**Background**

A network of limb clinics fits and lends out prosthetic arms, and repairs them in its own workshops. It needs a battery-powered five-finger hand for the right side, on a below-elbow socket, controlled by the wearer's muscle signals.

**Goals**

- Point, pinch, key grip and fist, chosen by the wearer.
- Lift 0.45 kg on any fingertip and 1.1 kg on the thumb.
- Pinch with 9.3 N at the index fingertip; key grip with 14 N at the thumb.
- Hold a 6 kg bag on the first segment of one bent finger, without power.
- Close the fingers fully within 1 s.
- Turn at the wrist, if need be by the other hand, through at least 180 degrees from palm down to palm up, and stay put against 2.5 N m.
- Run 12 hours on a charge.
- Let a clinic technician change a finger with hand tools.

**Constraints**

- 300 a year, in one hand size.
- Hand at most 205 mm from wrist to fingertip, and 95 mm across the palm without the thumb.
- 850 g complete, with socket and battery.
- Sockets follow a scan of each limb. The reference elbow is 70 mm across its bony points; the limb ends 120 mm behind the wrist. The arm must hang from the limb without straps.
- 7.4 V supply, charged through USB-C.
- The skin must be isolated from pack and charger to IEC 60601-1.
- Daily sweat and splashes, but no immersion.
- Fingers must survive everyday knocks from either side.
- The maker is a small prosthetics firm with machining, sheet cutting, plastic and resin printing, rubber pressing and electronics assembly. Its regular suppliers offer castings, forgings, stampings, extrusions, injection moulding, springs, heat treatment, coatings, motors and bearings.

# The design

**What the grips ask of each joint**

The bag sets the holding torque. 59 N at the middle of a 38 mm first link is 59 × 0.019 = 1.1 N m at the knuckle.

The fingertip sets the driving torque. If one motor bends both finger joints, a tip load acts on the knuckle directly and again through the coupling. For the open middle finger that makes an effective arm of 83 + 1.34 × 46 = 145 mm, so 4.4 N asks 0.64 N m. The 9.3 N pinch on the shorter index finger asks 1.12 N m in the pinch pose, and 1.24 N m at the open end. The thumb's 10.8 N, 71 mm from its bend axis, asks 0.77 N m.

**Six motors inside a hand**

One motor with a differential would be lighter, but it can't keep the index finger straight while the others close. I give each finger its own motor, and the thumb two, for swing and bend.

A motor in each first link would free the palm. The 12 mm gearmotor is 41.5 mm long, though, and the links are 38 and 31 mm. So the finger motors lie in the back of the palm, pointing at the knuckles. At a finger pitch of 20 mm they leave 8 mm between them. The swing motor lies across the palm and the bend motor inside the thumb.

**Holding a bag without current**

A train that can be driven backwards needs current for as long as the bag hangs. At the rated 0.64 A, one motor would empty a 2.2 Ah pack in 3.4 hours. A brake adds length and mass to every drive. A single-start worm does most of the job: module 0.7 on an 8.4 mm pitch diameter gives a lead angle of 4.8 degrees. With a friction of 0.095 on 20-degree flanks the friction angle is 5.8 degrees. That locks, but by only one degree, and a bag that slips off can land on a foot. Each finger motor therefore needs a small friction brake on its shaft that drags only as the finger opens, sized by shaking a loaded finger; what drag is left in closing comes off the pinch's margin.

The price is efficiency: 0.45 in the worm, 0.30 overall. The 50:1 gearhead and a 20-tooth wheel make 1000:1. The motor's 3 mN m rated torque becomes 0.89 N m, and its 4.45 mN m at the current limit becomes 1.3 N m. The first is for the payloads on fingers and thumb, the second for pinch and key grip; the check below gives the margins.

At that limit the worm pushes back with 1.3 / 0.007 = 190 N. A thrust ball bearing takes this, and a bronze bush passes it to the motor's nose. The worm's hardened shaft floats in the gearhead's hollow output, which so carries torque alone. The worm is case-hardened and polished. The wheel is phosphor bronze, with teeth throated round the worm to spread contact over the face.

**Two joints from one motor**

A motor at each middle joint would add four more at 26 g. Instead, a crossed nickel-silver rod from the finger's bracket to its outer segment bends the middle joint as the knuckle closes. It is 2 mm thick and runs inside the link.

**Knocks**

A worm can't be pushed back, so the fingers need another way to yield. Each wheel pushes its link through a dog, and two flat spiral springs hold the link against it. A knock toward the palm folds the finger off the dog, and the springs return it.

Nothing yields when a finger is forced open. The springs fill the space round the wheel's hub, where a slipping ring would have to sit. I estimate that the teeth start to yield at 7 N m, or 7 / 0.145 = 48 N on the straight middle finger's pad. The nylon round the rod's pin is then near its limit too. Disc springs behind each finger's thrust bearing must let the worm slide back before that, but not under the 190 N of a full grip. Their force and travel have to be worked out; they lengthen the bracket. To make room, the stops 2 degrees past the open finger must move back, and the knuckle caps, which the links would meet at 4 degrees, must be shortened. The thumb's wheels have room, so each sits on a tolerance ring that slips at 2.5 N m, about 35 N on the pad.

**A wrist that stays where it is put**

A powered wrist would add a seventh motor to a tight mass budget, and the brief allows the other hand to turn it. A disc spring presses the hub on two acetal faces with 800 N. With a friction of 0.15 at a mean radius of 14 mm they hold 2 × 800 × 0.15 × 0.014 = 3.4 N m. The nut also takes up wear. A pin in a curved track ends the travel at 210 degrees, so the wires can't be wound up.

**Hanging from the elbow**

The inner socket has two ears that pass outside the elbow. Their foam pads close to 58 mm above its 70 mm width. The battery fits ahead of the limb's end.

The outer socket seats on the inner one at two places 118 mm apart. With the bag 116 mm ahead of the wrist, the rear seat takes 59 × 181 / 118 = 90 N and the front one 150 N. The three brim screws are left with pull and twist.

In the hand, a 7075 chassis carries the bag to the wrist hub. It is 5 mm thick there. At the end of the hub's walls the bag bends it with 59 × 98 = 5,800 N mm, about 36 MPa over 39 mm of width.

**Supply, wires and skin**

All six motors at their limit, with the electronics, draw 5.9 A. The switch bears 6 A, which the tolerance of the current limits can exceed, so the controller must also cap the sum. The switch and a resettable fuse lie in the battery's plus lead. Each motor and its encoder share one six-way plug. A loop of loose wires in the palm takes the wrist's turn, ahead of a strain relief, and the thumb's lead has slack under its sleeve.

The electrodes have their own isolated supply. Only a 5 kV isolator bridges the 7 mm without copper on the adapter board. Plugging in USB also turns the electrodes off.

**Making 300 a year**

- Shells, fingertips, thumb covers and sockets are sintered PA12. Their skins are curved, many have bosses inside, and the sockets differ for each limb.
- First links are investment castings in 316 stainless, as each is a curved channel with 1.45 mm cheeks. Only forks, flats and pin holes are machined.
- The chassis is milled from 7075, and so are the brackets, whose bearing bores and gear centres must be true to each other.
- Grip pads, port cap and thumb sleeve are pressed rubber. The sleeve's folds need a core that it can be peeled off.
- Nine identical joint pins in hardened 17-4PH serve every knuckle, middle joint and the thumb.

**Building it, and changing a finger**

Each finger is built complete: bushes, worm and motor, wheel with springs, rod and outer segment, then first link and pins. The wrist is built and its nut set, the chassis goes on, then the swing drive, boards and fingers. Palm shell, thumb, back shell and sleeve follow.

To change a finger, the technician takes off the back shell with four screws, folds back the palm pad, and undoes two screws through the palm. A dowel locates the new finger, and its motor has one plug. The middle and ring fingers' plugs lie under the button board, so its two screws come out too.

**Check against the brief**

- Grips: six independent drives allow them; choosing them by muscle signal is to be tested.
- Fingertip 0.45 kg: met, 0.64 of 0.89 N m at the open end.
- Thumb 1.1 kg: to be tested. It asks 0.77 N m in bend and 0.72 N m in swing, of 0.89, and the rest must also fold the sleeve.
- Pinch 9.3 N: to be tested. It asks 1.12 of 1.3 N m in the pinch pose and 1.24 with the finger open, and friction in worm, joints and the motor's brake may take that margin.
- Key grip 14 N: to be tested. It asks 0.99 of 1.3 N m, and the rest must also fold the sleeve.
- 6 kg without power: missed by the worm alone, which locks by only one degree at the friction assumed, and may creep under vibration. How the brake drags in one direction only, and with what torque, has to be worked out.
- Closing: 70 degrees at 89 deg/s takes 0.79 s running free; to be tested under load.
- Wrist: travel met, 210 degrees. The 3.4 N m rests on the acetal's friction and is to be tested.
- Supply: met; a 7.4 V pack, charged through a USB-C socket at the wrist.
- 12 hours: 0.15 A idle uses 1.8 of 2.2 Ah and leaves 0.4 Ah for grips; to be tested in daily use.
- Size: met, about 186 mm long and 84.5 mm wide. Brakes and disc springs may push the knuckles forward, as only 10 mm lie free behind the middle and ring motors; 19 mm are to spare.
- Mass: missed. I estimate 947 g, 11% over. The six gearmotors are 156 g of it, the price of independent fingers. To shed 97 g, and what brakes and disc springs add, first links in cast aluminium save two thirds of their weight, about 35 g, if their thin cheeks stand the load at which the disc springs yield; the rest has to come out of sockets, chassis and wrist ring, at a cost in stiffness.
- Knocks: met toward the palm, as the springs' 66 N mm let the open middle finger fold at 66 / 145 = 0.5 N on its tip; missed for a finger forced open beyond about 48 N. Sideways nothing yields, and what cheeks, pins and bracket screws bear has to be worked out.
- Fit on the limb: the pads' comfort and hold are to be tested on the wearer.
- Isolation: missed with an ordinary USB charger. IEC 60601-1 asks 8 mm of creepage for two means of patient protection at 250 V, and the adapter board has 7 mm. The gap must grow, with an isolator as wide, and then be tested at high voltage.
- Sweat and splashes: missed until boards and springs are changed, then to be tested. Port, button and electrodes are sealed, but the shell seam and knuckles are not watertight. The boards behind them need a coating, and the knuckles' carbon-steel springs must become stainless.
- Finger change: met, six screws and a plug, or eight screws for the middle and ring fingers.

Backlash and pin clearances may add up to about 5 mm of play at the longest fingertip. Whether a pinch on small things bears that is open; if trials say no, pins and rod eyes must fit closer.

**Not yet in the model that follows**

- Friction brakes on the finger motors: no release without them.
- Disc springs behind the finger worms, with stops moved back and knuckle caps shortened for them: no release without them.
- The 8 mm isolation gap: no hand goes on a wearer without it.
- Coated boards and stainless knuckle springs: needed before the series.
- Lighter first links, sockets, chassis and wrist ring: trial hands can go ahead, the series can't.

design.py (build123d, millimetres) builds the pieces and their assembly, and ends with product, the parts list, where each made piece names the folder of its shop programs. Part 1 of 3:

FILE: design.py
"""Myoelectric five-finger hand, right side, on a below-elbow socket.

Hand frame: origin in the wrist ring's front face, X to the fingertips, Y to the palm, Z to the thumb side.
Drive frame: a worm wheel turns about Z, its worm lies along X on the -Y side, its motor toward -X.
"""

import functools
import math
from bisect import bisect
from collections import namedtuple
from itertools import accumulate

from build123d import *


HEIGHT = 42.5  # wrist axis above the floor

# ---- Skin. A row is x, y from and to, z from and to, fullness (back, palm), y of the widest line.
HAND = [
    (0.4, -27, 27, -27, 27, (2, 2), 0),
    (4, -27.2, 27.5, -28.5, 31, (2, 2.1), 1),
    (9, -27.2, 28, -31.5, 36.5, (2.1, 2.2), 2),
    (16, -27, 27.5, -35, 40, (2.2, 2.3), 2),
    (25, -26.5, 26.5, -38.5, 41.5, (2.4, 2.4), 2),
    (37, -25.5, 24, -41.5, 42, (2.8, 2.5), 2),
    (54, -24, 18, -42.5, 42, (3.2, 2.8), 2),
    (70, -23, 11.5, -42.5, 41.5, (3.5, 3.4), 2),
    (85, -23, 8.5, -41.5, 39.5, (3.9, 4), 2),
    (97, -23, 8, -40, 38, (4.3, 4), 2),
]
SHELL_WALL = 1.6
VALLEYS = (20, 0, -20)  # z of the valleys between the knuckle ridges
VALLEY_FROM, VALLEY_TO, VALLEY_DEPTH, VALLEY_WIDTH = 75, 89, 5.5, 4.4
PANEL_X, PANEL_HALF, PANEL_SPREAD, PANEL_CORNER, PANEL_RISE, PANEL_BLEND = 24, 22, 0.12, 10, 0.8, 5  # the raised shield on the back of the hand
EDGE_X, EDGE_Z, EDGE_RISE, EDGE_WIDTH = 24, 35, 1.3, 4  # the ridges that run to the index and the little knuckle
SIDE_SEAM = (69, 40.9, 0.8)  # x, z of its floor, width: a groove across the edge beside the thumb
SOCKET = [
    (-240, -45, 45, -34, 64, (2, 2), 0),
    (-215, -45, 45, -36, 64, (2, 2), 0),
    (-195, -44.5, 44.5, -37, 62, (2, 2), 0),
    (-170, -43, 43, -37.5, 58, (2, 2), 0),
    (-140, -41, 41, -37.5, 52.5, (2, 2), 0),
    (-110, -38, 38, -36.5, 45.5, (2, 2), 0),
    (-80, -34.5, 34.5, -33, 38.5, (2, 2), 0),
    (-50, -31, 31, -30, 32.5, (2, 2), 0),
    (-20, -28.3, 28.3, -28.2, 28.7, (2, 2), 0),
    (-4, -27.5, 27.5, -27.5, 27.5, (2, 2), 0),
]
SOCKET_WALL = 2.6
THUMB = [  # from the bend axis along the thumb, Y toward its pad
    (12, -23.5, 1.5, -11.5, 11.5, (2.4, 2.4), -11),
    (26, -23.5, 1.5, -11.5, 11.5, (2.4, 2.4), -11),
    (42, -22, -1, -10, 10, (2.4, 2.3), -11.5),
    (55, -21.5, -1.5, -9.7, 9.7, (2.5, 2.2), -11.5),
    (64, -18.5, 1, -10, 10, (2.6, 2.1), -9),
    (71, -15.5, 2.5, -9.5, 9.5, (2.5, 2.1), -6.5),
]
THUMB_LENGTH, THUMB_DROOP = 82, 0.3
LINK_WIDTH, LONG_LINK, SHORT_LINK = 13.8, 38, 31
LONG_TIP, RING_TIP, SHORT_TIP = 54, 49, 39
TIP_BEND, TIP_DOME, TIP_DROOP = 24, 8, 0.33  # the fixed bend of a fingertip lies this far from its end

Finger = namedtuple("Finger", "x y z link tip flex")
FINGERS = {
    "index": Finger(92, -1, 30, SHORT_LINK, LONG_TIP, 0),
    "middle": Finger(97, -4, 10, LONG_LINK, LONG_TIP, 6),
    "ring": Finger(97, -4, -10, LONG_LINK, RING_TIP, 33),
    "little": Finger(93, -1, -30, SHORT_LINK, SHORT_TIP, 37),
}
FINGER_TRAVEL, TIP_REST = 70, 14
OVERRUN = 2  # every driven joint meets a metal stop so far past each end of its travel
SWING_Y, SWING_Z = 20.5, 21.5  # the thumb's swing axis, along X
SWING, SWING_FROM, SWING_TRAVEL = 71, 5, 90  # from +Z toward the palm
BEND_X, BEND_R = 25, 16  # the thumb's bend axis, along and away from the swing axis
BEND, BEND_OPEN, BEND_TRAVEL = 17, 45, 55
WRIST_TURN, WRIST_TRAVEL = 12, 210  # from palm down to palm up

# ---- Thumb sleeve. A hoop is its rear and its front point (x, height over the seat), half width, swing, side shift.
SEAT_AT, SEAT_SWING, SEAT_SHIFT = (16.5, 20), 61, -3.3
SLEEVE = [
    (5.5, 0.5, 49.5, 0.5, 20, SEAT_SWING, SEAT_SHIFT),
    (5.5, 4, 49.5, 4, 20, SEAT_SWING, SEAT_SHIFT),
    (4.5, 11, 48.5, 9, 18, 64, -1.5),
    (4, 18, 47, 14, 16.5, 67, -0.5),
    (4.5, 25, 45.3, 19, 15.3, 69, 0),
    (7, 32, 44, 23, 14.3, 70, 0),
    (13, 39.5, 43.3, 26, 13.3, SWING, 0),
    (24, 46.5, 43.8, 28, 12.2, SWING, 0),
]
CUFF_FROM, CUFF_TO = 22, 26  # along the thumb
SLEEVE_RIBS, RIB_DEPTH = 4, 1.7
PALM_FOLDS = (2.8, 4.2, 4, 3.5)  # the folds deepen toward the palm, where they pay out as the hand opens
SLEEVE_WALL, SLEEVE_BEAD, BEAD_WIDTH, NECK_WALL, CREASE_LAND = 1.2, 0.7, 1.6, 3, 0.24

# ---- The worm drive that all six joints share: a hardened, polished worm in a throated bronze wheel, greased
MODULE, WORM_PITCH_D, PRESSURE_ANGLE, BACKLASH = 0.7, 8.4, 20, 0.07
WORM_D, WORM_ROOT_D, LEAD = WORM_PITCH_D + 2 * MODULE, WORM_PITCH_D - 2.4 * MODULE, math.pi * MODULE
LEAD_ANGLE = math.degrees(math.atan(MODULE / WORM_PITCH_D))  # under 5 degrees: the grip holds without power
WORM_HALF, WORM_GROOVE, WORM_COLLAR_D, WORM_COLLAR, WORM_CHAMFER = 3.8, 0.49, 4.6, 0.2, 1
TEETH, WHEEL_WIDTH, FINGER_FACE = 20, 4.2, 5  # the teeth's width on the thumb's wheels, and on the fingers', which bear 7 N m: 5 kg on a straight finger's pad
WHEEL_D, DROP, THROAT_R = MODULE * (TEETH + 2), (MODULE * TEETH + WORM_PITCH_D) / 2, WORM_D / 2 + MODULE / 4
RIM_D, HOLLOW_R = 16, DROP - WHEEL_D / 2  # the blank, and the hollow that is turned in it round the worm's core
MOTOR_D, MOTOR_LENGTH, MOTOR_NOSE, OUTPUT_D = 12, 41.5, 4, 5
MOTOR_THREAD, MOTOR_PITCH, MOTOR_THREAD_LENGTH, PILOT_D = 9, 0.5, 2.5, 8.5  # the nose ends in a pilot, which shares a reamed bore with the tail bush
SHAFT_D, SHAFT_FLAT, SHAFT_TIP_D, SHAFT_PLAY = 3, 1.1, 2, 0.02
COUPLING, COUPLING_PLAY = 3, 0.15  # the worm's shaft floats in the gearhead's hollow output, which passes torque alone
THRUST_D, THRUST_HEIGHT, THRUST_RACE = 8, 3.5, 1  # ball thrust bearing F3-8M: every grip pushes the worm on to it
SHIM_D, SHIM, WORM_PLAY = 6, 0.2, 0.03  # DIN 988; the shim is picked to leave this end play
NOSE_SEAT_D, NOSE_BUSH_LENGTH, NOSE_FLANGE = 4, 2.5, (5.6, 0.6)
TAIL_BUSH_LENGTH = 2  # it takes the worm's side load: 83 N and 14 MPa in a full grip
TAIL_X, REACH = -WORM_HALF - SHIM - THRUST_HEIGHT - TAIL_BUSH_LENGTH, WORM_HALF + WORM_PLAY + NOSE_FLANGE[1]
MOTOR_X = TAIL_X - MOTOR_NOSE
WALL_X, NOSE_X, SLOT_BACK = -5.9, 6.5, -8.3  # the motor's wall stands from MOTOR_X to WALL_X, the nose plate from REACH to NOSE_X
WALL_FLOOR, NOSE_FLOOR, CRADLE = 5.4 - DROP, 4 - DROP, 3.3 - DROP  # the worm lies on the cradle until the shaft's tip picks it up
GEARHEAD, EFFICIENCY = 50, 0.73 * 0.45 * 0.9  # gearhead, worm at a friction of 0.095, bearings
MOTOR_RPM, MOTOR_RATED, MOTOR_PEAK = 14800, 0.003, 0.00445  # running free at 7.4 V; N m at the rated current and at the bridges' limit of 0.95 A
RATED_AMPS = 0.64
CUTTER_R, FORK_R = 1.5, 2

# ---- Finger module
BRACKET_WIDTH, SLOT_WIDTH, FORK_WIDTH = 10.6, 7.8, 10.9
FOOT_X, FOOT_END, FOOT_Y, FOOT_TOP = -30.5, -11, 1, -3.7
FOOT_SCREWS, FOOT_DOWEL = (-27, -17), -22
PIN_D, DOWEL_D, BUSH_D, BEND_BUSH_LENGTH, TIP_BUSH_LENGTH, KNUCKLE_FLANGE = 3, 2, 4.5, 3, 4, (5.4, 0.4)
PIN_HEAD_D, PIN_HEAD, PIN_SEAT, PIN_THREAD = 5, 0.8, 1.3, 4.8
PLAY, PRESS, CLOSE_IN = 0.04, 0.03, 0.02  # a bush that is pressed into metal closes in, and is reamed so much larger
DOWEL_OVER = 0.02  # oversize pins in H7 holes
LOAD_PIN_D, PIN_LEAD = 2.5, 0.15  # the drive pin and the rod's two pins, which carry what pushes a finger open
HUB_D, HUB_WIDTH, WEB, RECESS_R, HUB_SLOT = 5, 7.7, 2.2, 4.8, 1.1
DRUM_D, DRUM_WIDTH = 12.2, 7.5  # the rim beside the teeth: it carries the dog out close to the link's cheeks
DOG_R, DOG_ANGLE, SECTOR_END, WHEEL_STOP_R = 5.7, -15, 171, 5.6  # the link's drive pin; where the wheel's teeth end, and meet their stop
SPRING_THICK, SPRING_WIDTH, SPRING_RADII = 0.35, 2.5, [2.8 + 0.25 * k for k in range(7)]  # a flat spiral of half turns
SPRING_TAB, TAB_R, HOOK_R, HOOK_ANGLE, SPRING_LEG, SPRING_FROM = 0.6, 0.45, 1.2, 60, 2.6, DOG_ANGLE + 181.5
SPRING_Z = WEB / 2 + 0.05 + SPRING_WIDTH / 2
SPRING_PRELOAD = 80  # the pair holds the link on the dog with 66 N mm, against 10 of the finger's weight; 1230 MPa when folded right in
ROD_BASE, ROD_TIP = (5.7, 118), (4.5, -159)  # radius and angle of the rod's pivots on the bracket and on the outer segment
ROD_THICK, ROD_WIDTH, ROD_EYE, TIP_PIN = 2, 2.4, 2.2, 9
CHEEK_R, LINK_WALL, LINK_PAD_Y, BALL_R = 4.3, 1.6, 7.5, 7
EYE_R, EYE_AT = 4.7, (-0.2, 0.5)  # at the knuckle the cheeks lap over the ends of the rod pin and the wheel's stop pin, and shut them in
CAP_R, CAP_FROM, CAP_TO, CAP_NOSE_R, CAP_SKIRT = 6.4, -7.2, 9.4, 4.2, 3.6
CAP_BAND = (1.5, 4, 0.4)  # the raised band round each knuckle: x from and to, height
TIP_PAD = (-13, 4.8, 2)  # where the pad's seat lies from the fingertip: x, y, slope
PAD_KEY = (10, 4, 1.2)

# ---- Thumb
SWING_X = 37.5  # the swing wheel's middle plane
BOLT_D, BOLT_LENGTH, SWING_BUSH_D, SWING_BUSH = 4, 25, 5.5, 4
CLUTCH_D, CLUTCH_BORE, CLUTCH_WIDTH = 9, 8, 4  # a tolerance ring in each wheel slips at 2.5 N m, 35 to 45 N on the pad: twice the drive's peak, under half of what the teeth bear
SPACER = (12, CLUTCH_BORE + 0.2, 3)
SWING_GAP, LUG, WINDOW_HALF, WALL_HALF, SWING_FLOOR, STOP_RIB = 2.7, 4, 5.3, 6.7, -11.5, 2.5
SWING_END = BOLT_LENGTH - SWING_GAP
BASE_FROM, BASE_TO, BASE_END, BASE_R, HEEL = SWING_X - SWING_END + LUG + 0.1, 34, SWING_X + SWING_GAP - 0.1, 5, (28, -6.6)
SWING_SCREWS, SWING_DOWEL = ((2, 8.5), (-5, 8.5), (2, 15.5)), (-5, 15.5)
FRAME_END, FRAME_FOOT, FRAME_FOOT_WIDTH, FRAME_SCREWS = 30, -2.2, 9, (16, 21.5)
THUMB_WALL, COVER_Y, COVER_END, COVER_SCREW = 1.7, -15, 56, (19, 7.7)
THUMB_PAD = (71, -4.2, -8)

# ---- Palm
CHASSIS_THICK, SEAT_RISE, TONGUE_X = 3, 3, 3.3
SPINE, SPINE_TAPER, SEAT_HALF = 2, 36, 5.5  # the plate is so much thicker from the hub to the middle seats, and at its full width up to this x
WIRE_SLOT, CHASSIS_WINDOW = (31, 8.5), (40, 64, 4.5)  # end and half width; x from and to, half width
PARTING_Y = CHASSIS_THICK
SHELL_SETBACK, NOTCHES, NOTCH_R = 2.8, (86, 89, 87), 2.2
THUMB_TIE, WRIST_TIE = (10.4, 21), (21, -6.8)  # holes for the ties round the thumb's lead and, in a lug, the wrist's wires
BOARD_POSTS = [(x, z) for x in (44, 62) for z in (20, -20)]
BOARD_RESTS = [(24, -14), (23, 12)]
THROUGH_SCREWS, PALM_SCREWS, BOSS_FLOOR = [(72, 20), (72, -20)], [(24, -22), (57, 26)], 3.2
KEY_WAY, PAD_PLUG = 4.2, 1.9  # each finger's screws come out through the palm; plugs on the palm pad shut their holes
HUB_SCREWS = [(x, z) for x in (7.4, 14.6) for z in (13.5, -13.5)]
SHELL_SCREW_X, SHELL_SCREW_ANGLES, SHELL_SCREW_R = 5, (23, -23), 26.8
CONTROL_X, CONTROL_SIZE, CONTROL_THICK = 42.5, (46, 47), 1.2
BUTTON_X, LIGHT_RING, BUTTON = 17, (19, 12), (13, 6)
BUTTON_BOARD_Y, BUTTON_BOARD_X, BUTTON_BOARD_SIZE, THIN_BOARD = -19, 20.5, (23, 32), 1
BUTTON_SCREWS = [(14.6, 13), (14.6, -13)]
PALM_PAD, PALM_PAD_THICK = (67.5, 0, 31, 68), 1.4  # middle x and z, length, width

# ---- Wrist
RING_D, RING_LENGTH, WRIST_SCREW_X = 55, 4, -10
WRIST_SCREW_ANGLES = (45, 135, 225, 315)
SPIGOT_D, SPIGOT_END, CUP_D, RING_FLOOR = 49, -18, 38, -8
JOURNAL_D, JOURNAL_END, CABLE_BORE = 18, -16, 13
WRIST_BUSH_D, WRIST_FLANGE_D, WRIST_RECESS, WRIST_GAP = 21, 36, 0.7, 0.3
THREAD_TO, FLAT_TO, JOURNAL_FLAT = -10, -8.6, 8.2
NUT_FLATS, NUT_HEIGHT, NUT_PITCH = 24, 4, 1  # M18 x 1: it sets the wrist's friction, and takes up wear
FRICTION_THICK, PRESSURE_THICK = 1, 1
DISC_SPRING, DISC_FITTED = (35.5, 18.3, 0.9), 1.3
DISC_D, DISC_X, RIM_X, HUB_END, HUB_WALLS, STOP_R = 50, 3, 8, 18.2, (10, 18), 21.5
WRIST_BOARD_D, WRIST_BOARD_THICK, WRIST_BOARD_SCREW_R, USB_Y = 48.4, 1.6, 21.6, 20.2
RELIEF_BORE, RELIEF_NECK = 4, (9, 12)

# ---- Inside the socket
LINER = [
    (-259, -40.5, 40.5, -31, 61, (2, 2), 0),
    (-247, -40.5, 40.5, -31, 61, (2, 2), 0),  # the ears pass outside the elbow; only their pads close in above it
    (-230, -40.5, 40.5, -32, 61, (2, 2), 0),  # the elbow, 70 across its epicondyles
    (-215, -40, 40, -32.6, 60.6, (2, 2), 0),  # the ears stand 2.4 clear of the outer socket
    (-198, -38, 38, -33.2, 58.5, (2, 2), 0),
    (-178, -33.5, 33.5, -30.5, 51, (2, 2), 0),
    (-160, -29.5, 29.5, -27, 45, (2, 2), 0),
    (-140, -26, 26, -23, 37, (2, 2), 0),
]
LINER_WALL, LINER_DOME = 2, 22
BRIM = [(0, -60), (-208, -60), (-208, -22, 15), (-202, 48, 12), (-202, 80), (0, 80)]  # x, z, radius
OUTER_EAR, INNER_EAR = (-220, 18, 20), (-280, 16, 17)
EAR_PAD, EAR_PAD_THICK, EAR_PAD_AT = (24, 18), 8, (-245, 37, 16)  # the pads close to 58; the elbow squeezes each by 4.4 and spreads its ear by 1.6, with 27 N and 0.8% of strain
# The outer socket's taper seats on a collar behind the electrodes and on four ribs 118 further on. These take the bending; the screws take pull and twist.
BRIM_SCREW_X, BRIM_SCREW_ANGLES, SEAT_PLAY = -183, (140, 205, 270), 0.03
COLLAR_LENGTH, COLLAR_HOOP, SEAT_RIB, SEAT_RIB_ANGLE = 12, 2.5, (12, 7), 56
BATTERY, BATTERY_X, BATTERY_Z, POCKET_WALL = (56, 22, 35), -58.5, 2, 1.5
BATTERY_ROOM, FOAM_PAD, FOAM_THICK, FINGER_NOTCH = 1, 16, 1.5, 18
CLAMP_SCREW_Y, CLAMP_THICK = 15.5, 2
ELECTRODE, ELECTRODE_AT, ELECTRODE_TILT, EAR_Y, EAR_Z, EAR = (27, 18, 10), (-160, 26.5, 9), 10, 13, 6.8, 1.5
ELECTRODE_R, ELECTRODE_FRAME, SEAL_CORD, SEAL_Z, SEAL_GROOVE = 3, 3, 1.5, 4.6, (1.15, 2)
SWITCH_AT, SWITCH_SCREW, SWITCH_SEAT = (-78, 29, 3), 12, 3.5
PORT, PORT_SEAT_R, PORT_LID, PORT_STUD = (7.5, 13.5), 27.3, 1.2, (10, 2.6)  # clears a USB-C plug's grip of 12.35 x 6.5
LAMP_ANGLE, LAMP_R, LIGHT_PIPE, PIPE_HEAD = 25, 22.5, (2.8, 3), (3.6, 0.8)  # the charging lamp beside the port
ADAPTER_X, ADAPTER_Y, ADAPTER_SIZE, ADAPTER_SCREWS = -87, -19, (52, 28), [(-14, 10.5), (20, -10.5)]

# ---- Plugs, from pin 1 on, and where they stand on the control board (x, z)
WRIST_PINS = ["VBAT", "VBAT", "GND", "GND", "EMG1", "EMG2", "USB_DP", "USB_DM"]
BATTERY_PINS, SWITCH_PINS = ["PACK", "GND", "NTC"], ["FUSED", "VBAT"]
SIGNAL_PINS = ["VSIG", "EMG2", "EMG1", "GND"]
LAMP_PINS = ["LAMP_RED", "LAMP_GREEN", "KEY", "GND"]
CONTROL_PLUGS = {"J1": (26.8, 3), "J2": (24, 17.5), "J3": (30.8, 9.5), "J4": (30.8, -9.5), "J5": (24, -17.5), "J6": (35, -20.2), "J7": (35, 20.2), "J8": (40, 0)}


def motor_pins(n):
    return [f"M{n}A", f"M{n}B", "+3V3", "GND", f"ENC{n}A", f"ENC{n}B"]


def electrode_pins(n):
    return ["ARM_3V3", f"SKIN{n}", "ARM_GND"]


# ======== Lofted bodies
def polar(radius, angle):
    return radius * math.cos(math.radians(angle)), radius * math.sin(math.radians(angle))


def outline(y0, y1, z0, z1, back, palm, mid, count):
    """Evenly spaced points (y, z) round a superellipse, from the middle of its palm side."""
    fine = []
    for k in range(721):
        c, s = polar(1, k / 2)
        power, high = (2 / palm, y1 - mid) if c > 0 else (2 / back, y0 - mid)
        fine.append((mid + high * abs(c) ** power, (z0 + z1) / 2 + (z1 - z0) / 2 * math.copysign(abs(s) ** power, s)))
    run = [0, *accumulate(math.dist(a, b) for a, b in zip(fine, fine[1:]))]
    spots = [(bisect(run, s := run[-1] * k / count) - 1, s) for k in range(count)]
    return [tuple(a + (b - a) * (s - run[i]) / (run[i + 1] - run[i]) for a, b in zip(fine[i], fine[i + 1])) for i, s in spots]


def inset(points, wall):
    ways = [(b[0] - a[0], b[1] - a[1]) for a, b in zip(points[-1:] + points[:-1], points[1:] + points[:1])]
    return [(y - wall * dz / math.hypot(dy, dz), z + wall * dy / math.hypot(dy, dz)) for (y, z), (dy, dz) in zip(points, ways)]


def hoop(points):
    """A closed spline through the points, in two halves."""
    p, half = [Vector(q) for q in points] * 2, len(points) // 2
    way = lambda k: ((p[k + 1] - p[k - 1]) * 8 - (p[k + 2] - p[k - 2])) / 12
    return Wire([Edge.make_spline(p[k:k + half + 1], [way(k), way(k + half)], parameters=list(range(half + 1)), scale=False) for k in (0, half)])


def row_at(rows, x):
    """The row at x, on curves that pass through the given rows and never overshoot them."""
    flat = [(*r[:5], *r[5], r[6]) for r in rows]
    rates = [[(v - u) / (b[0] - a[0]) for u, v in zip(a, b)] for a, b in zip(flat, flat[1:])]
    slopes = [rates[0], *([2 * p * q / (p + q) if p * q > 0 else 0 for p, q in zip(a, b)] for a, b in zip(rates, rates[1:])), rates[-1]]
    k = min(max(bisect([r[0] for r in flat], x) - 1, 0), len(flat) - 2)
    h = flat[k + 1][0] - flat[k][0]
    t = (x - flat[k][0]) / h
    return [(1 + 2 * t) * (1 - t) ** 2 * a + t * (1 - t) ** 2 * h * p + t * t * (3 - 2 * t) * b + t * t * (t - 1) * h * q
            for a, b, p, q in zip(flat[k], flat[k + 1], slopes[k], slopes[k + 1])]


def body(rows, wall=0, step=4, count=24, dome=0, droop=0, relief=None):
    """A smooth solid along X through the rows, less a wall. dome closes its far end; relief shapes its back."""
    steps = round((rows[-1][0] - rows[0][0]) / step)
    cuts = [row_at(rows, rows[0][0] + (rows[-1][0] - rows[0][0]) * k / steps) for k in range(steps + 1)]
    hoops = []
    for x, *sizes in cuts:
        points = [(y + (relief(x, y, z) if relief else 0), z) for y, z in outline(*sizes, count)]
        hoops.append([(x, y, z) for y, z in inset(points, wall)])
    x, _, _, z0, z1, _, _, mid = cuts[-1]
    last, centre = hoops[-1], (z0 + z1) / 2
    for angle in (18, 36, 52, 66, 77, 85) if dome else ():
        size, ahead = polar(1, angle)
        ahead *= dome - wall
        hoops.append([(x + ahead, mid + droop * ahead + (y - mid) * size, centre + (z - centre) * size) for _, y, z in last])
    return Solid.make_loft([hoop(h) for h in hoops])


def ease(value, start, end):
    t = min(max((value - start) / (end - start), 0), 1)
    return t * t * (3 - 2 * t)


def back_relief(x, y, z):
    """Valleys between the knuckles, the shield that fades into them, and a ridge along each edge."""
    valleys = VALLEY_DEPTH * ease(x, VALLEY_FROM, VALLEY_TO) * sum(math.exp(-(((z - v) / VALLEY_WIDTH) ** 2)) for v in VALLEYS)
    inside = PANEL_CORNER - math.hypot(max(PANEL_X + PANEL_CORNER - x, 0), max(abs(z) + PANEL_CORNER - PANEL_HALF - PANEL_SPREAD * (x - PANEL_X), 0))
    shield = PANEL_RISE * ease(inside, 0, PANEL_BLEND) * ease(x, VALLEY_TO, VALLEY_FROM)
    edges = EDGE_RISE * ease(x, EDGE_X, EDGE_X + 15) * ease(-y, 0, 12) * math.exp(-(((abs(z) - EDGE_Z) / EDGE_WIDTH) ** 2))
    return (y < 0) * (valleys - shield - edges)


@functools.cache
def hand_body(wall=0):
    return body(HAND, wall, step=3.5, count=88, relief=back_relief)


@functools.cache
def socket_body(wall=0):
    return body(SOCKET, wall, step=12)


@functools.cache
def thumb_body(wall=0):
    return body(THUMB, wall, dome=THUMB_LENGTH - THUMB[-1][0], droop=THUMB_DROOP)


def link_rows(length):
    """A first link from the knuckle axis: x, y of its back, half width outside and inside."""
    return [(-6, -13.5, 7.1, 5.1), (9, -13.5, 7.2, 5.1), (14, -11.8, 6.8, 5), (length - 11, -9.4, 6.4, 4.7), (length - 2, -8, 7.1, 4.7), (length + 6, -8, 7.1, 4.7)]


@functools.cache
def link_body(length):
    return body([(x, y, LINK_PAD_Y, -w, w, (2.6, 3), 0) for x, y, w, _ in link_rows(length)], step=3)


@functools.cache
def link_channel(length):
    return body([(x, y + LINK_WALL, 14, -w, w, (2.6, 8), 0) for x, y, _, w in link_rows(length)], step=3, count=40)


@functools.cache
def tip_body(length):
    """A finger's outer segment and its pad, from the middle joint."""
    rows = [(-8, -6.8, 5, 6.7, -1), (4, -6.8, 5, 6.7, -1), (length - TIP_BEND, -6, 6, 6.3, 0), (length - 16, -4.3, 8.2, 6.6, 1.8), (length - TIP_DOME, -1.4, 10.6, 6.5, 4.5)]
    return body([(x, y0, y1, -w, w, (2.4, 2.4), mid) for x, y0, y1, w, mid in rows], step=3, dome=TIP_DOME, droop=TIP_DROOP)


def swing_plane(angle, about=(SWING_Y, SWING_Z)):
    """X along the swing axis, Y out along the thumb base."""
    c, s = polar(1, angle)
    return Plane((0, *about), x_dir=(1, 0, 0), z_dir=(0, -c, s))


def thumb_on_base(bend):
    return Pos(BEND_X, BEND_R) * Rot(0, 0, BEND_OPEN - bend) * Rot(180, 0, 0)


THUMB_IN_HAND = swing_plane(SWING).location * thumb_on_base(BEND)


def sleeve_hoop(x0, r0, x1, r1, half, angle, shift, wall=0, palm_fold=0):
    length = math.hypot(x1 - x0, r1 - r0)
    points = inset(outline(0, length - palm_fold / 2, palm_fold - half, half, 2.4, 2.4, length / 2, 24), wall)
    return hoop([swing_plane(angle, SEAT_AT).from_local_coords((x0 + (x1 - x0) * u / length, r0 + (r1 - r0) * u / length, w - shift)) for u, w in points])


def sleeve_hoops(wall=0, share=0.5):
    """Crests and creases in turn; a crease lies this share of the way to the next crest."""
    cuff = []
    for x in (CUFF_FROM, CUFF_TO):
        _, y0, y1, _, half, *_ = row_at(THUMB, x)
        rear, front = (swing_plane(SWING, SEAT_AT).to_local_coords((THUMB_IN_HAND * Pos(x, y)).position) for y in (y0, y1))
        cuff.append((rear.X, rear.Y, front.X, front.Y, half, SWING, -rear.Z))
    crests, hoops = SLEEVE + cuff, []
    for k, (a, b) in enumerate(zip(crests, crests[1:])):
        fold = RIB_DEPTH if 0 < k <= SLEEVE_RIBS else RIB_DEPTH / 3 if k == SLEEVE_RIBS + 1 else 0
        hoops += [sleeve_hoop(*a, wall), sleeve_hoop(*(u + share * (v - u) for u, v in zip(a, b)), wall + fold, PALM_FOLDS[k - 1] - fold if 0 < k <= SLEEVE_RIBS else 0)]
    return hoops + [sleeve_hoop(*crests[-1], wall)]


@functools.cache
def sleeve_body(wall=0):
    """Skirt, ribs, knee and cuff, each a loft from crease to crease. Inside, the ribs have straight flanks, and a land backs each crease."""
    hoops, knee = sleeve_hoops(wall), 2 * SLEEVE_RIBS + 3
    if wall:
        below, above = (sleeve_hoops(wall, 0.5 + side * CREASE_LAND / 2) for side in (-1, 1))
        ribs = [Shell.make_loft([hoops[2], *(h for k in range(3, knee, 2) for h in (below[k], above[k], hoops[k + 1])), hoops[knee]], ruled=True)]
    else:
        ribs = [Shell.make_loft(hoops[max(k - 2, 2):k + 1]) for k in range(3, knee + 1, 2)]
    lofts = [Shell.make_loft(hoops[:3]), *ribs, Shell.make_loft(hoops[knee:-2]), Shell.make_loft(hoops[-3:])]
    return Solid(Shell([Face(hoops[0]), *(f for part in lofts for f in part.faces()), Face(hoops[-1])]))


@functools.cache
def liner_body(wall=0):
    return body(LINER, wall, step=6, dome=LINER_DOME)


# ======== Features that several pieces share
CUT, KEEP = Mode.SUBTRACT, Mode.INTERSECT
COARSE = {2: 0.4, 3: 0.5}
Drilled = namedtuple("Drilled", "at along d depth kind mouth blind pitch", defaults=("drill", 0, False, 0))
PLAN = Plane.XZ  # a sketch in (x, z); it is extruded toward the back of the hand


def rounded(corners):
    """A face through the corners (u, v) or (u, v, radius)."""
    face = Face(Wire.make_polygon([c[:2] for c in corners]))
    for u, v, radius in (c for c in corners if len(c) == 3):
        face = face.fillet_2d(radius, [face.vertices().sort_by_distance((u, v, 0))[0]])
    return face if face.normal_at().Z > 0 else -face


def oblong(u0, u1, v0, v1, radius=0):
    return rounded([(u, v, radius)[:3 if radius else 2] for u, v in ((u0, v0), (u1, v0), (u1, v1), (u0, v1))])


def along_y(face, y0, y1, mode=Mode.ADD):
    return extrude(PLAN.offset(-y0) * face, amount=y1 - y0, dir=(0, 1, 0), mode=mode)


def along_x(face, x0, x1, mode=Mode.ADD):
    return extrude(Plane.YZ.offset(x0) * face, amount=x1 - x0, dir=(1, 0, 0), mode=mode)


def along_z(face, z0, z1, mode=Mode.ADD):
    return extrude(Plane.XY.offset(z0) * face, amount=z1 - z0, dir=(0, 0, 1), mode=mode)


def turned(profile, axis=Axis.Z, mode=Mode.ADD):
    """Revolves a profile of (diameter, place along the axis[, corner radius])."""
    corners = [(d / 2, at, *r) if axis == Axis.Z else (at, d / 2, *r) for d, at, *r in profile]
    return revolve(Plane.XZ * rounded(corners), axis, mode=mode)


def peg(at, along, d, length):
    return Solid.make_cylinder(d / 2, length, Plane(at, z_dir=along))


def block(x0, x1, y0, y1, z0, z1):
    return Solid.make_box(x1 - x0, y1 - y0, z1 - z0, Plane((x0, y0, z0)))


def cut_holes(holes):
    for h in holes:
        add(peg(h.at, h.along, h.d, h.depth), mode=CUT)
        if h.kind == "tap" and h.blind:
            add(peg(h.at, h.along, h.d - COARSE[h.d], h.depth + 2 * COARSE[h.d]), mode=CUT)
        if h.mouth:
            add(Solid.make_cone(h.mouth / 2, h.d / 4, h.mouth / 2 - h.d / 4, Plane(h.at, z_dir=h.along)), mode=CUT)


def radial(x, radius, angle):
    """A plane round the wrist axis that looks outward; the angle runs from the back of the hand toward the thumb."""
    c, s = polar(1, angle)
    return Plane((x, -radius * c, radius * s), x_dir=(1, 0, 0), z_dir=(0, -c, s))


# ======== Worm drives
WORM_BORES = [Drilled((REACH, -DROP, 0), (1, 0, 0), NOSE_SEAT_D, NOSE_X - REACH, "ream"),
              Drilled((MOTOR_X, -DROP, 0), (1, 0, 0), PILOT_D, WALL_X - MOTOR_X + 0.5, "ream"),
              Drilled((MOTOR_X, -DROP, 0), (1, 0, 0), MOTOR_THREAD, MOTOR_THREAD_LENGTH + 1.5 * MOTOR_PITCH, "tap in bore", blind=True, pitch=MOTOR_PITCH)]
WORM_PILOT = Drilled((SHAFT_FLAT / 2 - SHAFT_D / 4, 0, -WORM_HALF), (0, 0, 1), SHAFT_FLAT + SHAFT_D / 2, 2 * WORM_HALF, mouth=4.2)  # the largest round hole within the D


def wheel_rooms(width):
    """The steps of a fork, seen from the wheel: x from and to, z from and to, and the floor. The last is the worm's window."""
    steps = [((SLOT_BACK, NOSE_X + 3), WALL_FLOOR), ((WALL_X - 0.1, NOSE_X + 3), NOSE_FLOOR),
             ((WALL_X - 0.05, REACH + 0.05), CRADLE - CUTTER_R - 0.2)]  # it undercuts both towers, so no cusp stays under the nose bush's flange
    return [(x, (k / 20 - width / 2, width / 2 - k / 20), floor) for k, (x, floor) in enumerate(steps)]


def cut_fork(width):
    for x, z, floor in wheel_rooms(width):
        along_y(oblong(*x, *z, FORK_R), floor, 9, CUT)


def shaft_section():
    with BuildSketch() as section:
        Circle(SHAFT_D / 2)
        add(oblong(SHAFT_FLAT, SHAFT_D, -SHAFT_D, SHAFT_D), mode=CUT)
    return section.sketch


def make_worm():
    half, flank = WORM_HALF, math.tan(math.radians(PRESSURE_ANGLE))
    root, crest, front = WORM_ROOT_D / 2, WORM_D / 2 + 0.2, WORM_HALF - WORM_COLLAR
    gap = [(r, side * (WORM_GROOVE / 2 + (r - root) * flank)) for r, side in ((root, -1), (crest, -1), (crest, 1), (root, 1))]
    groove = sweep(Plane.XZ * rounded(gap), Edge.make_helix(LEAD, LEAD, WORM_PITCH_D / 2), is_frenet=True)
    turns = math.ceil(half / LEAD + 0.5)
    with BuildPart() as worm:
        turned([(0, -half), (WORM_ROOT_D - 0.2, -half), (WORM_D, WORM_CHAMFER - half), (WORM_D, front - WORM_CHAMFER),
                (WORM_ROOT_D - 0.2, front), (WORM_COLLAR_D, front), (WORM_COLLAR_D, half), (0, half)])
        for k in range(-turns - 1, turns):
            add(Pos(0, 0, (k + 0.25) * LEAD) * Rot(0, 0, 90) * groove, mode=CUT, clean=False)
        along_z(shaft_section(), -half, half, CUT)
        add(Solid.make_cone(WORM_PILOT.mouth / 2, 1, WORM_PILOT.mouth / 2 - 1, Plane(WORM_PILOT.at)), mode=CUT)  # lead-in for the shaft
    return worm.part


SHAFT_FROM, SHAFT_STEP, SHAFT_TO = TAIL_X - COUPLING + 0.1, WORM_HALF - 0.2, NOSE_X - 0.2
WORM_SHAFT = [(SHAFT_TIP_D - 0.5, SHAFT_TO), (SHAFT_TIP_D - SHAFT_PLAY, SHAFT_TO - 0.25), (SHAFT_TIP_D - SHAFT_PLAY, SHAFT_STEP),
              (SHAFT_D - SHAFT_PLAY, SHAFT_STEP - 0.6), (SHAFT_D - SHAFT_PLAY, SHAFT_FROM + 0.3), (SHAFT_D - 0.6, SHAFT_FROM)]
SHAFT_FLATS = [(SHAFT_FROM, TAIL_X + 0.1), (-WORM_HALF - SHIM, SHAFT_STEP)]


def make_worm_shaft():
    """Flatted in the gearhead and in the worm; round in the tail bush and the thrust bearing, and at the tip that runs in the nose bush."""
    with BuildPart() as shaft:
        turned([(0, SHAFT_TO), *WORM_SHAFT, (0, SHAFT_FROM)])
        add([block(SHAFT_FLAT - PLAY, SHAFT_D, -SHAFT_D, SHAFT_D, *flat) for flat in SHAFT_FLATS], mode=CUT)
    return shaft.part


def flank_point(z, side, radius):
    """Where the worm's flank, at a radius from its axis, touches a tooth in the wheel's plane z. The gap lies on -Y."""
    pitch, taper, rise, out = MODULE * TEETH / 2, math.tan(math.radians(PRESSURE_ANGLE)), MODULE / 2, math.sqrt(radius ** 2 - z ** 2)
    thread = side * ((LEAD / 2 + BACKLASH) / 2 - (radius - WORM_PITCH_D / 2) * taper) + rise * math.asin(z / radius)
    slope = side * taper * out / radius + rise * z / radius ** 2
    contact = (out - WORM_PITCH_D / 2) / slope
    return Vector(contact, out - DROP, z).rotate(Axis.Z, math.degrees((thread - contact) / pitch))


def tooth_flank(z, side):
    """The root, the foot of the working flank, its middle and the tip."""
    points = [flank_point(z, side, WORM_D / 2 - k / 200) for k in range(380)]
    reach = [math.hypot(p.X, p.Y) for p in points]
    foot = reach.index(min(reach))
    tip = foot + bisect(reach[foot:], RIM_D / 2)
    at = lambda k, radius: Vector(points[k].X * radius / reach[k], points[k].Y * radius / reach[k], z)
    return [at(foot, DROP - math.sqrt(THROAT_R ** 2 - z ** 2)), points[foot], points[(foot + 2 * tip) // 3], at(tip, RIM_D / 2)]


def gear_teeth(width):
    """The toothed rim, with a tooth on +X. Its gaps are throated: they wrap round the worm, which bears across the whole face."""
    sections = []
    for z in (width * k / 4 for k in range(-2, 3)):
        flanks, edges = {side: tooth_flank(z, side) for side in (-1, 1)}, []
        for k in range(TEETH):
            a, b, following = ([p.rotate(Axis.Z, 360 * (n + 0.5) / TEETH) for p in flanks[side]] for n, side in ((k, -1), (k, 1), (k + 1, -1)))
            edges += [Edge.make_three_point_arc(*a[:0:-1]), *(Edge.make_line(p, q) for p, q in ((a[1], a[0]), (a[0], b[0]), (b[0], b[1]))),
                      Edge.make_three_point_arc(*b[1:]), Edge.make_line(b[3], following[3])]
        sections.append(Wire(edges))
    return Solid.make_loft(sections) - Solid.make_torus(DROP, HOLLOW_R).rotate(Axis.Z, 180 / TEETH)


def dog_gap():
    """What is milled out of a finger wheel: one flank is the dog that pushes the link's drive pin."""
    dog = DOG_ANGLE - math.degrees(math.asin(LOAD_PIN_D / 2 / DOG_R))
    with BuildSketch() as gap:
        add(rounded([(0, 0), *(polar(10, a) for a in (dog, 35, 100, SECTOR_END))]))
        Circle(HUB_D / 2 + 0.1, mode=CUT)
        fillet([v for v in gap.vertices() if math.hypot(v.X, v.Y) < HUB_D], 1)
    return gap.sketch


def hub_slot():
    """Takes a spring's inner tab."""
    edge = SPRING_THICK / 2 - TAB_R + 0.06
    return Rot(0, 0, SPRING_FROM) * oblong(0, HUB_D / 2 + HUB_SLOT, edge - HUB_SLOT, edge)


def make_finger_wheel():
    with BuildPart() as wheel:
        add(gear_teeth(FINGER_FACE))
        add([peg((0, 0, side * FINGER_FACE / 2), (0, 0, side), DRUM_D, (DRUM_WIDTH - FINGER_FACE) / 2) for side in (1, -1)])
        extrude(dog_gap(), amount=HUB_WIDTH, both=True, mode=CUT)
        add([peg((0, 0, side * WEB / 2), (0, 0, side), 2 * RECESS_R, HUB_WIDTH) for side in (1, -1)], mode=CUT)  # a recess for each spring
        Cylinder(HUB_D / 2, HUB_WIDTH)
        for side in (1, -1):
            along_z(hub_slot(), *sorted((side * WEB / 2, side * HUB_WIDTH)), CUT)
        Hole(PIN_D / 2)
    return wheel.part


THUMB_WHEEL_BORE = [(CLUTCH_D + 0.6, WHEEL_WIDTH / 2), (CLUTCH_D, WHEEL_WIDTH / 2 - 0.3), (CLUTCH_D, -WHEEL_WIDTH / 2)]


def make_thumb_wheel():
    with BuildPart() as wheel:
        add(gear_teeth(WHEEL_WIDTH))
        turned([(0, WHEEL_WIDTH / 2), *THUMB_WHEEL_BORE, (0, -WHEEL_WIDTH / 2)], mode=CUT)
    return wheel.part


def bush(outside, bore, length, lead=0.0, flange=None):
    with BuildPart() as ring:
        Cylinder(outside / 2, length, align=(Align.CENTER, Align.CENTER, Align.MIN))
        if lead:
            chamfer(ring.edges().sort_by(Axis.Z)[-1], lead)
        if flange:
            Cylinder(flange[0] / 2, flange[1], align=(Align.CENTER, Align.CENTER, Align.MIN))
        Hole(bore / 2)
    return ring.part


KNUCKLE_BUSH = (BUSH_D + PRESS, PIN_D + CLOSE_IN, (BRACKET_WIDTH - SLOT_WIDTH) / 2, 0.2, KNUCKLE_FLANGE)
JOINT_BUSH = (BUSH_D + PRESS, PIN_D + CLOSE_IN, BEND_BUSH_LENGTH, 0.3)
TIP_BUSH = (BUSH_D + 0.08, PIN_D, TIP_BUSH_LENGTH, 0.3)  # knurled, as it sits in nylon
NOSE_BUSH = (NOSE_SEAT_D + PRESS, SHAFT_TIP_D + CLOSE_IN, NOSE_BUSH_LENGTH, 0.3, NOSE_FLANGE)
TAIL_BUSH = (PILOT_D - 0.02, SHAFT_D, TAIL_BUSH_LENGTH, 0.2)
BASE_BUSH = (SWING_BUSH_D + PRESS, BOLT_D + CLOSE_IN, SWING_BUSH, 0.3)
FRICTION_WASHER = (WRIST_FLANGE_D, JOURNAL_D + 0.2, FRICTION_THICK)


def make_knuckle_bush():
    return bush(*KNUCKLE_BUSH)


def make_joint_bush():
    return bush(*JOINT_BUSH)


def make_tip_bush():
    return bush(*TIP_BUSH)


def make_swing_bush():
    return bush(*BASE_BUSH)


def make_nose_bush():
    return bush(*NOSE_BUSH)


def make_tail_bush():
    return bush(*TAIL_BUSH)


# Age-hardened and ground. The seat under the head is pressed into one cheek; the shank runs in the bushes.
JOINT_PIN = [(PIN_HEAD_D - 0.8, -PIN_HEAD), (PIN_HEAD_D, 0.4 - PIN_HEAD), (PIN_HEAD_D, 0), (PIN_D + PRESS, 0), (PIN_D + PRESS, PIN_SEAT),
             (PIN_D - PLAY, PIN_SEAT + 0.1), (PIN_D - PLAY, LINK_WIDTH - 0.3), (PIN_D - 0.3, LINK_WIDTH + 0.05)]


def make_joint_pin():
    end = JOINT_PIN[-1][1]
    with BuildPart() as pin:
        turned([(0, -PIN_HEAD), *JOINT_PIN, (0, end)])
        cut_holes([Drilled((0, 0, end), (0, 0, -1), 2, PIN_THREAD, "tap", blind=True)])
    return pin.part


def make_rod_pin():
    """As long as the bracket is wide, so that it bears on the whole of both cheeks."""
    return dowel(LOAD_PIN_D + DOWEL_OVER, BRACKET_WIDTH, PIN_LEAD)


# ======== Fingers
WHEEL_STOP = polar(WHEEL_STOP_R, SECTOR_END - OVERRUN - math.degrees(math.asin(DOWEL_D / 2 / WHEEL_STOP_R)))
BRACKET_HOLES = [
    *WORM_BORES,
    Drilled((0, 0, BRACKET_WIDTH / 2), (0, 0, -1), BUSH_D, BRACKET_WIDTH, "ream", KNUCKLE_FLANGE[0]),
    *(Drilled((0, 0, side * BRACKET_WIDTH / 2), (0, 0, -side), KNUCKLE_FLANGE[0] + 0.1, KNUCKLE_FLANGE[1], "counterbore") for side in (1, -1)),
    *(Drilled((*at, BRACKET_WIDTH / 2), (0, 0, -1), d, BRACKET_WIDTH, "ream", d + 2 * lead) for at, d, lead in ((polar(*ROD_BASE), LOAD_PIN_D, PIN_LEAD), (WHEEL_STOP, DOWEL_D, 0.3))),
    *(Drilled((x, FOOT_Y, 0), (0, -1, 0), 2, FOOT_Y - FOOT_TOP, "tap", 2.4) for x in FOOT_SCREWS),
    Drilled((FOOT_DOWEL, FOOT_Y, 0), (0, -1, 0), DOWEL_D, FOOT_Y - FOOT_TOP, "ream", DOWEL_D + 0.6),
]


def worm_towers(top):
    """The motor's wall, the cradle and the nose plate, seen from the side."""
    return [(MOTOR_X, top), (WALL_X, top), (WALL_X, CRADLE, CUTTER_R), (REACH, CRADLE, CUTTER_R), (REACH, top), (NOSE_X, top)]


def make_finger_bracket():
    half, top = BRACKET_WIDTH / 2, -DROP - BRACKET_WIDTH / 2 - 0.2
    spare = math.degrees((CUTTER_R - LOAD_PIN_D / 2) / DOG_R)
    track, first, last = DOG_R, DOG_ANGLE - OVERRUN + spare, DOG_ANGLE + FINGER_TRAVEL + OVERRUN - spare
    with BuildPart() as bracket:
        with BuildSketch():
            add(rounded([(FOOT_X, FOOT_Y), (FOOT_X, FOOT_TOP), (MOTOR_X, FOOT_TOP, CUTTER_R), *worm_towers(top), (NOSE_X, -1.3), polar(track, 20), polar(track, last),
                         (2.8, 5.7), (1.2, 7.5, 2), (-4.4, 7.5, 2.2), (-10, FOOT_Y, CUTTER_R)]))
            SlotArc(Edge.make_circle(track, start_angle=first, end_angle=last), 2 * CUTTER_R + 0.02, mode=CUT)  # its ends stop the drive pin
        extrude(amount=half, both=True)
        with BuildSketch(Plane.YZ.offset(MOTOR_X)):  # the crown under the knuckle cap
            add(oblong(top - 1, -DROP, -half - 1, half + 1))
            with Locations((-DROP, 0)):
                Circle(half, mode=CUT)
        extrude(amount=NOSE_X - MOTOR_X, mode=CUT)
        cut_fork(SLOT_WIDTH)
        cut_holes(BRACKET_HOLES)
    return bracket.part


def make_knuckle_cap():
    inside, (band_from, band_to, band) = BRACKET_WIDTH / 2 + 0.08, CAP_BAND
    side = [(CAP_FROM, CAP_R), (band_from - band, CAP_R), (band_from, CAP_R + band), (band_to, CAP_R + band), (band_to + band, CAP_R), (CAP_TO, CAP_R, CAP_NOSE_R)]
    with BuildPart() as cap:  # its origin lies on the worm's axis
        revolve(PLAN * rounded([(CAP_FROM, 0), *side, (CAP_TO, 0)]), Axis.X, 180)
        along_y(rounded(side + [(x, -z, *radius) for x, z, *radius in side[::-1]]), 0, CAP_SKIRT)
        with BuildSketch(Plane.YZ.offset(CAP_FROM)):
            Circle(inside)
            Rectangle(10, 2 * inside, align=(Align.MIN, Align.CENTER))
        extrude(amount=NOSE_X - CAP_FROM, mode=CUT)
    return cap.part


def link_profile(length):
    with BuildSketch() as side:
        with Locations((length / 2, 0)):
            SlotCenterToCenter(length, 2 * CHEEK_R)
        with Locations(EYE_AT):
            Circle(EYE_R)
        add(rounded([(2, 0), (2, -CHEEK_R), (9, -CHEEK_R, 2.5), (10.8, -15), (length - 5.3, -15), (length - 3.5, -CHEEK_R, 1.5), (length - 1, -CHEEK_R), (length - 1, 0)]))
    return side.sketch


def fork_pockets(length, stock=0):
    """Between the cheeks, seen from the palm: at the knuckle and at the middle joint."""
    half = FORK_WIDTH / 2 - stock
    return [oblong(-9, 9.8, -half, half, FORK_R), oblong(length - 6.4, length + 9, -half, half, CUTTER_R)]


def link_holes(length):
    return [Drilled((x, y, LINK_WIDTH / 2), (0, 0, -1), d, LINK_WIDTH, "ream", d + 0.4) for x, y, d in ((0, 0, PIN_D), (length, 0, PIN_D), (*polar(DOG_R, DOG_ANGLE), LOAD_PIN_D))]


def link_outside(length):
    with BuildPart() as outside:
        add(link_body(length))
        extrude(link_profile(length), amount=LINK_WIDTH, both=True, mode=KEEP)
    return outside.part


def link_rooms(length, stock=0):
    """The channel for the rod, the two forks, and the hollow in which the outer segment's ball turns."""
    half = FORK_WIDTH / 2 - max(stock, 0.05)
    ball = Pos(length, 0) * (Solid.make_sphere(BALL_R + 0.35) & block(-9, 9, -9, 0, -half, half))
    return [link_channel(length), ball, *(along_y(pocket, -CHEEK_R - 0.1, 12, Mode.PRIVATE) for pocket in fork_pockets(length, stock))]


def first_link(length):
    outside, rooms = link_outside(length), link_rooms(length)
    with BuildPart() as link:
        add(outside)
        for room in rooms:
            add(room, mode=CUT)
        Box(4 * length, 40, LINK_WIDTH, mode=KEEP)  # flats under the pin heads
        cut_holes(link_holes(length))
    return link.part


def make_long_link():
    return first_link(LONG_LINK)


def make_short_link():
    return first_link(SHORT_LINK)


def link_pad(length):
    with BuildPart() as pad:
        add(link_body(length))
        with BuildSketch():
            add(rounded([(12, CHEEK_R), (length - 7, CHEEK_R), (length - 10, 9), (16, 9)]))
        extrude(amount=LINK_WIDTH, both=True, mode=KEEP)
        along_y(oblong(13, length - 8, -4.4, 4.4, 1), CHEEK_R - 0.7, CHEEK_R)  # sits in the link's channel
    return pad.part


def make_long_link_pad():
    return link_pad(LONG_LINK)


def make_short_link_pad():
    return link_pad(SHORT_LINK)


def pad_seat(x, y, slope):
    """The face that a tip pad is bonded to; it looks toward the pad."""
    c, s = polar(1, slope)
    return Plane((x, y, 0), x_dir=(c, s, 0), z_dir=(-s, c, 0))


def tip_seat(length):
    return pad_seat(length + TIP_PAD[0], *TIP_PAD[1:])

def pad_key(play=0):
    with BuildSketch() as key:
        SlotOverall(PAD_KEY[0] + play, PAD_KEY[1] + play)
    return key.sketch


def pad_room(back):
    """What a tip pad takes of its finger, in the frame of its seat."""
    return Solid.extrude(PLAN.offset(15) * rounded([(-back, 0, 3), (20, 0), (20, 12), (-back - 7, 12)]), (0, 30, 0))


def cut_pad_seat(seat, back):
    add(seat * pad_room(back), mode=CUT)
    extrude(seat * pad_key(0.2), amount=-PAD_KEY[2] - 0.1, mode=CUT)


def tip_pad(skin, seat, back):
    with BuildPart() as pad:
        add(seat.location.inverse() * skin)
        add(pad_room(back), mode=KEEP)
        extrude(pad_key(), amount=-PAD_KEY[2])
    return pad.part


TIP_HOLES = [Drilled((x, y, BRACKET_WIDTH / 2), (0, 0, -1), d, BRACKET_WIDTH, "ream") for x, y, d in ((0, 0, BUSH_D), (*polar(*ROD_TIP), LOAD_PIN_D))]


def outer_segment(length):
    tongue = BRACKET_WIDTH / 2 - 0.1
    with BuildPart() as segment:
        add(tip_body(length))
        add(block(-9, -0.5, -9, 9, -9, 9) - Solid.make_sphere(BALL_R), mode=CUT)
        for side in (1, -1):
            with BuildSketch(Plane.XY.offset(side * tongue)):  # room for the link's cheek, and two notches beyond it
                add(rounded([(-9, -9), (1, -9), (5, -2, 5), (7.6, 9), (-9, 9)]))
                with Locations((8.5, 0), (11.5, 0)):
                    SlotOverall(9, 1.5, rotation=78)
            extrude(amount=side * 3, mode=CUT)
        along_z(rounded([(-9, -9), (-1.6, -9), (-1.6, -2.6), (2.6, -2.6), (2.6, 9), (-9, 9)]), -ROD_THICK / 2 - 0.2, ROD_THICK / 2 + 0.2, CUT)
        cut_holes(TIP_HOLES)
        cut_pad_seat(tip_seat(length), 9)
    return segment.part


def make_long_tip():
    return outer_segment(LONG_TIP)


def make_ring_tip():
    return outer_segment(RING_TIP)


def make_short_tip():
    return outer_segment(SHORT_TIP)


def make_tip_pad():
    return tip_pad(tip_body(LONG_TIP), tip_seat(LONG_TIP), 9)


def rod_length(link):
    x, y = polar(ROD_TIP[0], ROD_TIP[1] + TIP_REST)
    return round(math.dist(polar(*ROD_BASE), (link + x, y)), 1)


def coupling_rod(link):
    length = rod_length(link)
    with BuildPart() as rod:
        with BuildSketch() as flat:
            Rectangle(length, ROD_WIDTH, align=(Align.MIN, Align.CENTER))
            with Locations((0, 0), (length, 0)):
                Circle(ROD_EYE)
            fillet([v for v in flat.vertices() if abs(v.Y) > 1], 1)
            with Locations((0, 0), (length, 0)):
                Circle((LOAD_PIN_D + 0.05) / 2, mode=CUT)
        extrude(amount=ROD_THICK)
    return rod.part


def make_long_rod():
    return coupling_rod(LONG_LINK)


def make_short_rod():
    return coupling_rod(SHORT_LINK)


def make_torsion_spring():
    """The tab sits in the wheel's hub, and folding the finger winds the spiral up. The hook rests on the dog until the link's drive pin wedges in under its leg."""
    first, last = SPRING_RADII[0], SPRING_RADII[-1]
    with BuildPart() as spring:
        with BuildLine() as path:
            Line((first - TAB_R - SPRING_TAB, -TAB_R), (first - TAB_R, -TAB_R))
            CenterArc((first - TAB_R, 0), TAB_R, -90, 90)
            for k, radius in enumerate(SPRING_RADII):
                CenterArc((k % 2 * (SPRING_RADII[1] - first), 0), radius, 180 * (k % 2), 180)
            hook = JernArc((-last, 0), (0, -1), HOOK_R, -HOOK_ANGLE)
            Line(hook @ 1, hook @ 1 + (hook % 1) * SPRING_LEG)
        with BuildSketch(Plane.YZ.offset(first - TAB_R - SPRING_TAB)):
            with Locations((-TAB_R, 0)):
                Rectangle(SPRING_THICK, SPRING_WIDTH)
        sweep(path=path.wire())
    return spring.part


# ======== Thumb
SWING_FOOT = CHASSIS_THICK - SWING_Y
SWING_STOP = polar(BRACKET_WIDTH / 2 / math.cos(math.radians(SWING_TRAVEL / 2 + OVERRUN)), SWING_FROM + SWING_TRAVEL / 2 - 90)  # the base's side meets this edge at both ends
SWING_HOLES = [
    *WORM_BORES,
    Drilled((0, 0, SWING_END), (0, 0, -1), BOLT_D, LUG, "ream", BOLT_D + 0.6),
    Drilled((0, 0, -SWING_GAP), (0, 0, -1), 3, LUG, "tap"),
    *(Drilled((x, SWING_FOOT, z), (0, 1, 0), 2, SWING_FLOOR - SWING_FOOT, "tap", 2.4) for x, z in SWING_SCREWS),
    Drilled((SWING_DOWEL[0], SWING_FOOT, SWING_DOWEL[1]), (0, 1, 0), DOWEL_D, SWING_FLOOR - SWING_FOOT, "ream", DOWEL_D + 0.6),
]


def make_swing_bracket():
    (rib, rib_top), rear = SWING_STOP, SWING_END - LUG
    side, rib_end = rib + STOP_RIB, rear - 4.5
    with BuildPart() as bracket:
        along_y(rounded([(MOTOR_X, -WALL_HALF), (side, -WALL_HALF), (side, SWING_END), (TAIL_X, SWING_END), (MOTOR_X, WALL_HALF)]), SWING_FOOT, SWING_FLOOR)
        along_y(oblong(MOTOR_X, WALL_X, -WALL_HALF, WALL_HALF), SWING_FLOOR, WALL_FLOOR)
        along_y(rounded([(WALL_X, -WALL_HALF), (side, -WALL_HALF), (side, rib_end), (rib, rib_end), (rib, WALL_HALF, 2), (WALL_X, WALL_HALF)]), SWING_FLOOR, NOSE_FLOOR)
        along_y(oblong(rib, side, WALL_HALF, rib_end), NOSE_FLOOR, rib_top)
        along_y(oblong(WALL_X, NOSE_X, -WALL_HALF, -SWING_GAP), SWING_FLOOR, BOLT_D)
        along_y(oblong(-BOLT_D, BOLT_D, rear, SWING_END), SWING_FLOOR, BOLT_D)
        along_y(oblong(WALL_X, REACH, -WINDOW_HALF, WINDOW_HALF, CUTTER_R), SWING_FOOT, NOSE_FLOOR + 0.4, CUT)
        cut_holes(SWING_HOLES)
    return bracket.part


FRAME_BED, FRAME_TOP, FRAME_SHOULDER = MOTOR_D / 2 + 0.2 - DROP, -DROP - MOTOR_D / 2, 0.3 - THUMB[0][0]
FRAME_RELIEF = FRAME_BED - 0.3  # the foot's sides are cut down to here
FRAME_CHIN = [(-2, CHEEK_R), (FRAME_SHOULDER + 0.3, 0)]
HEAD_FROM, SHOULDER = BEND_R - RIM_D / 2 - 0.3, (CLUTCH_D + 0.8, SWING_X - WHEEL_WIDTH / 2)
BASE_HOLES = [
    Drilled((BASE_END, 0, 0), (-1, 0, 0), SWING_BUSH_D, BASE_END - BASE_FROM, "ream", SWING_BUSH_D + 0.6),
    *(Drilled((BEND_X, BEND_R, side * BRACKET_WIDTH / 2), (0, 0, -side), BUSH_D, BRACKET_WIDTH, kind, BUSH_D + 0.6) for side, kind in ((1, "ream"), (-1, "chamfer"))),
]


def make_thumb_base():
    """A spigot for the swing wheel and a boss for the bend wheel. The head's horn stops the frame's nose plate, its front ledge the frame's chin."""
    on_base = lambda bend, x, y: tuple((thumb_on_base(bend) * Pos(-x, y)).position)[:2]
    (x0, y0), (x1, y1) = (on_base(BEND_TRAVEL + OVERRUN, *p) for p in FRAME_CHIN)
    ledge = [(x, y0 + (y1 - y0) * (x - x0) / (x1 - x0)) for x in (BASE_TO, BEND_X + BASE_R)]
    horn = [on_base(-OVERRUN, x, NOSE_FLOOR) for x in (REACH - 0.2, NOSE_X)]
    with BuildPart() as base:
        with BuildSketch():
            add(rounded([(BASE_FROM, HEEL[1]), HEEL, (HEEL[0] + 2.5, -BASE_R, 2), (BASE_TO, -BASE_R), ledge[0], (*ledge[1], CUTTER_R), (BEND_X + BASE_R, BEND_R + 7, 4.5),
                         *horn, (BASE_FROM, 9, 4)]))
        extrude(amount=BRACKET_WIDTH / 2, both=True)
        with BuildSketch(Plane.XY.offset(-WHEEL_WIDTH / 2)):
            add(oblong(0, BASE_END, HEAD_FROM, 2 * BEND_R))
            with Locations((BEND_X, BEND_R)):
                Circle(CLUTCH_BORE / 2, mode=CUT)
        extrude(amount=BRACKET_WIDTH, mode=CUT)
        turned([(0, BASE_TO), (SHOULDER[0], BASE_TO), SHOULDER, (CLUTCH_BORE, SHOULDER[1]), (CLUTCH_BORE, BASE_END), (0, BASE_END)], Axis.X)
        cut_holes(BASE_HOLES)
    return base.part


FRAME_HOLES = [
    *WORM_BORES,
    Drilled((0, 0, LINK_WIDTH / 2), (0, 0, -1), PIN_D, LINK_WIDTH, "ream", PIN_D + 0.4),
    *(Drilled((-x, FRAME_FOOT, 0), (0, -1, 0), 2, FRAME_FOOT - FRAME_BED, "tap", 2.4) for x in FRAME_SCREWS),
]
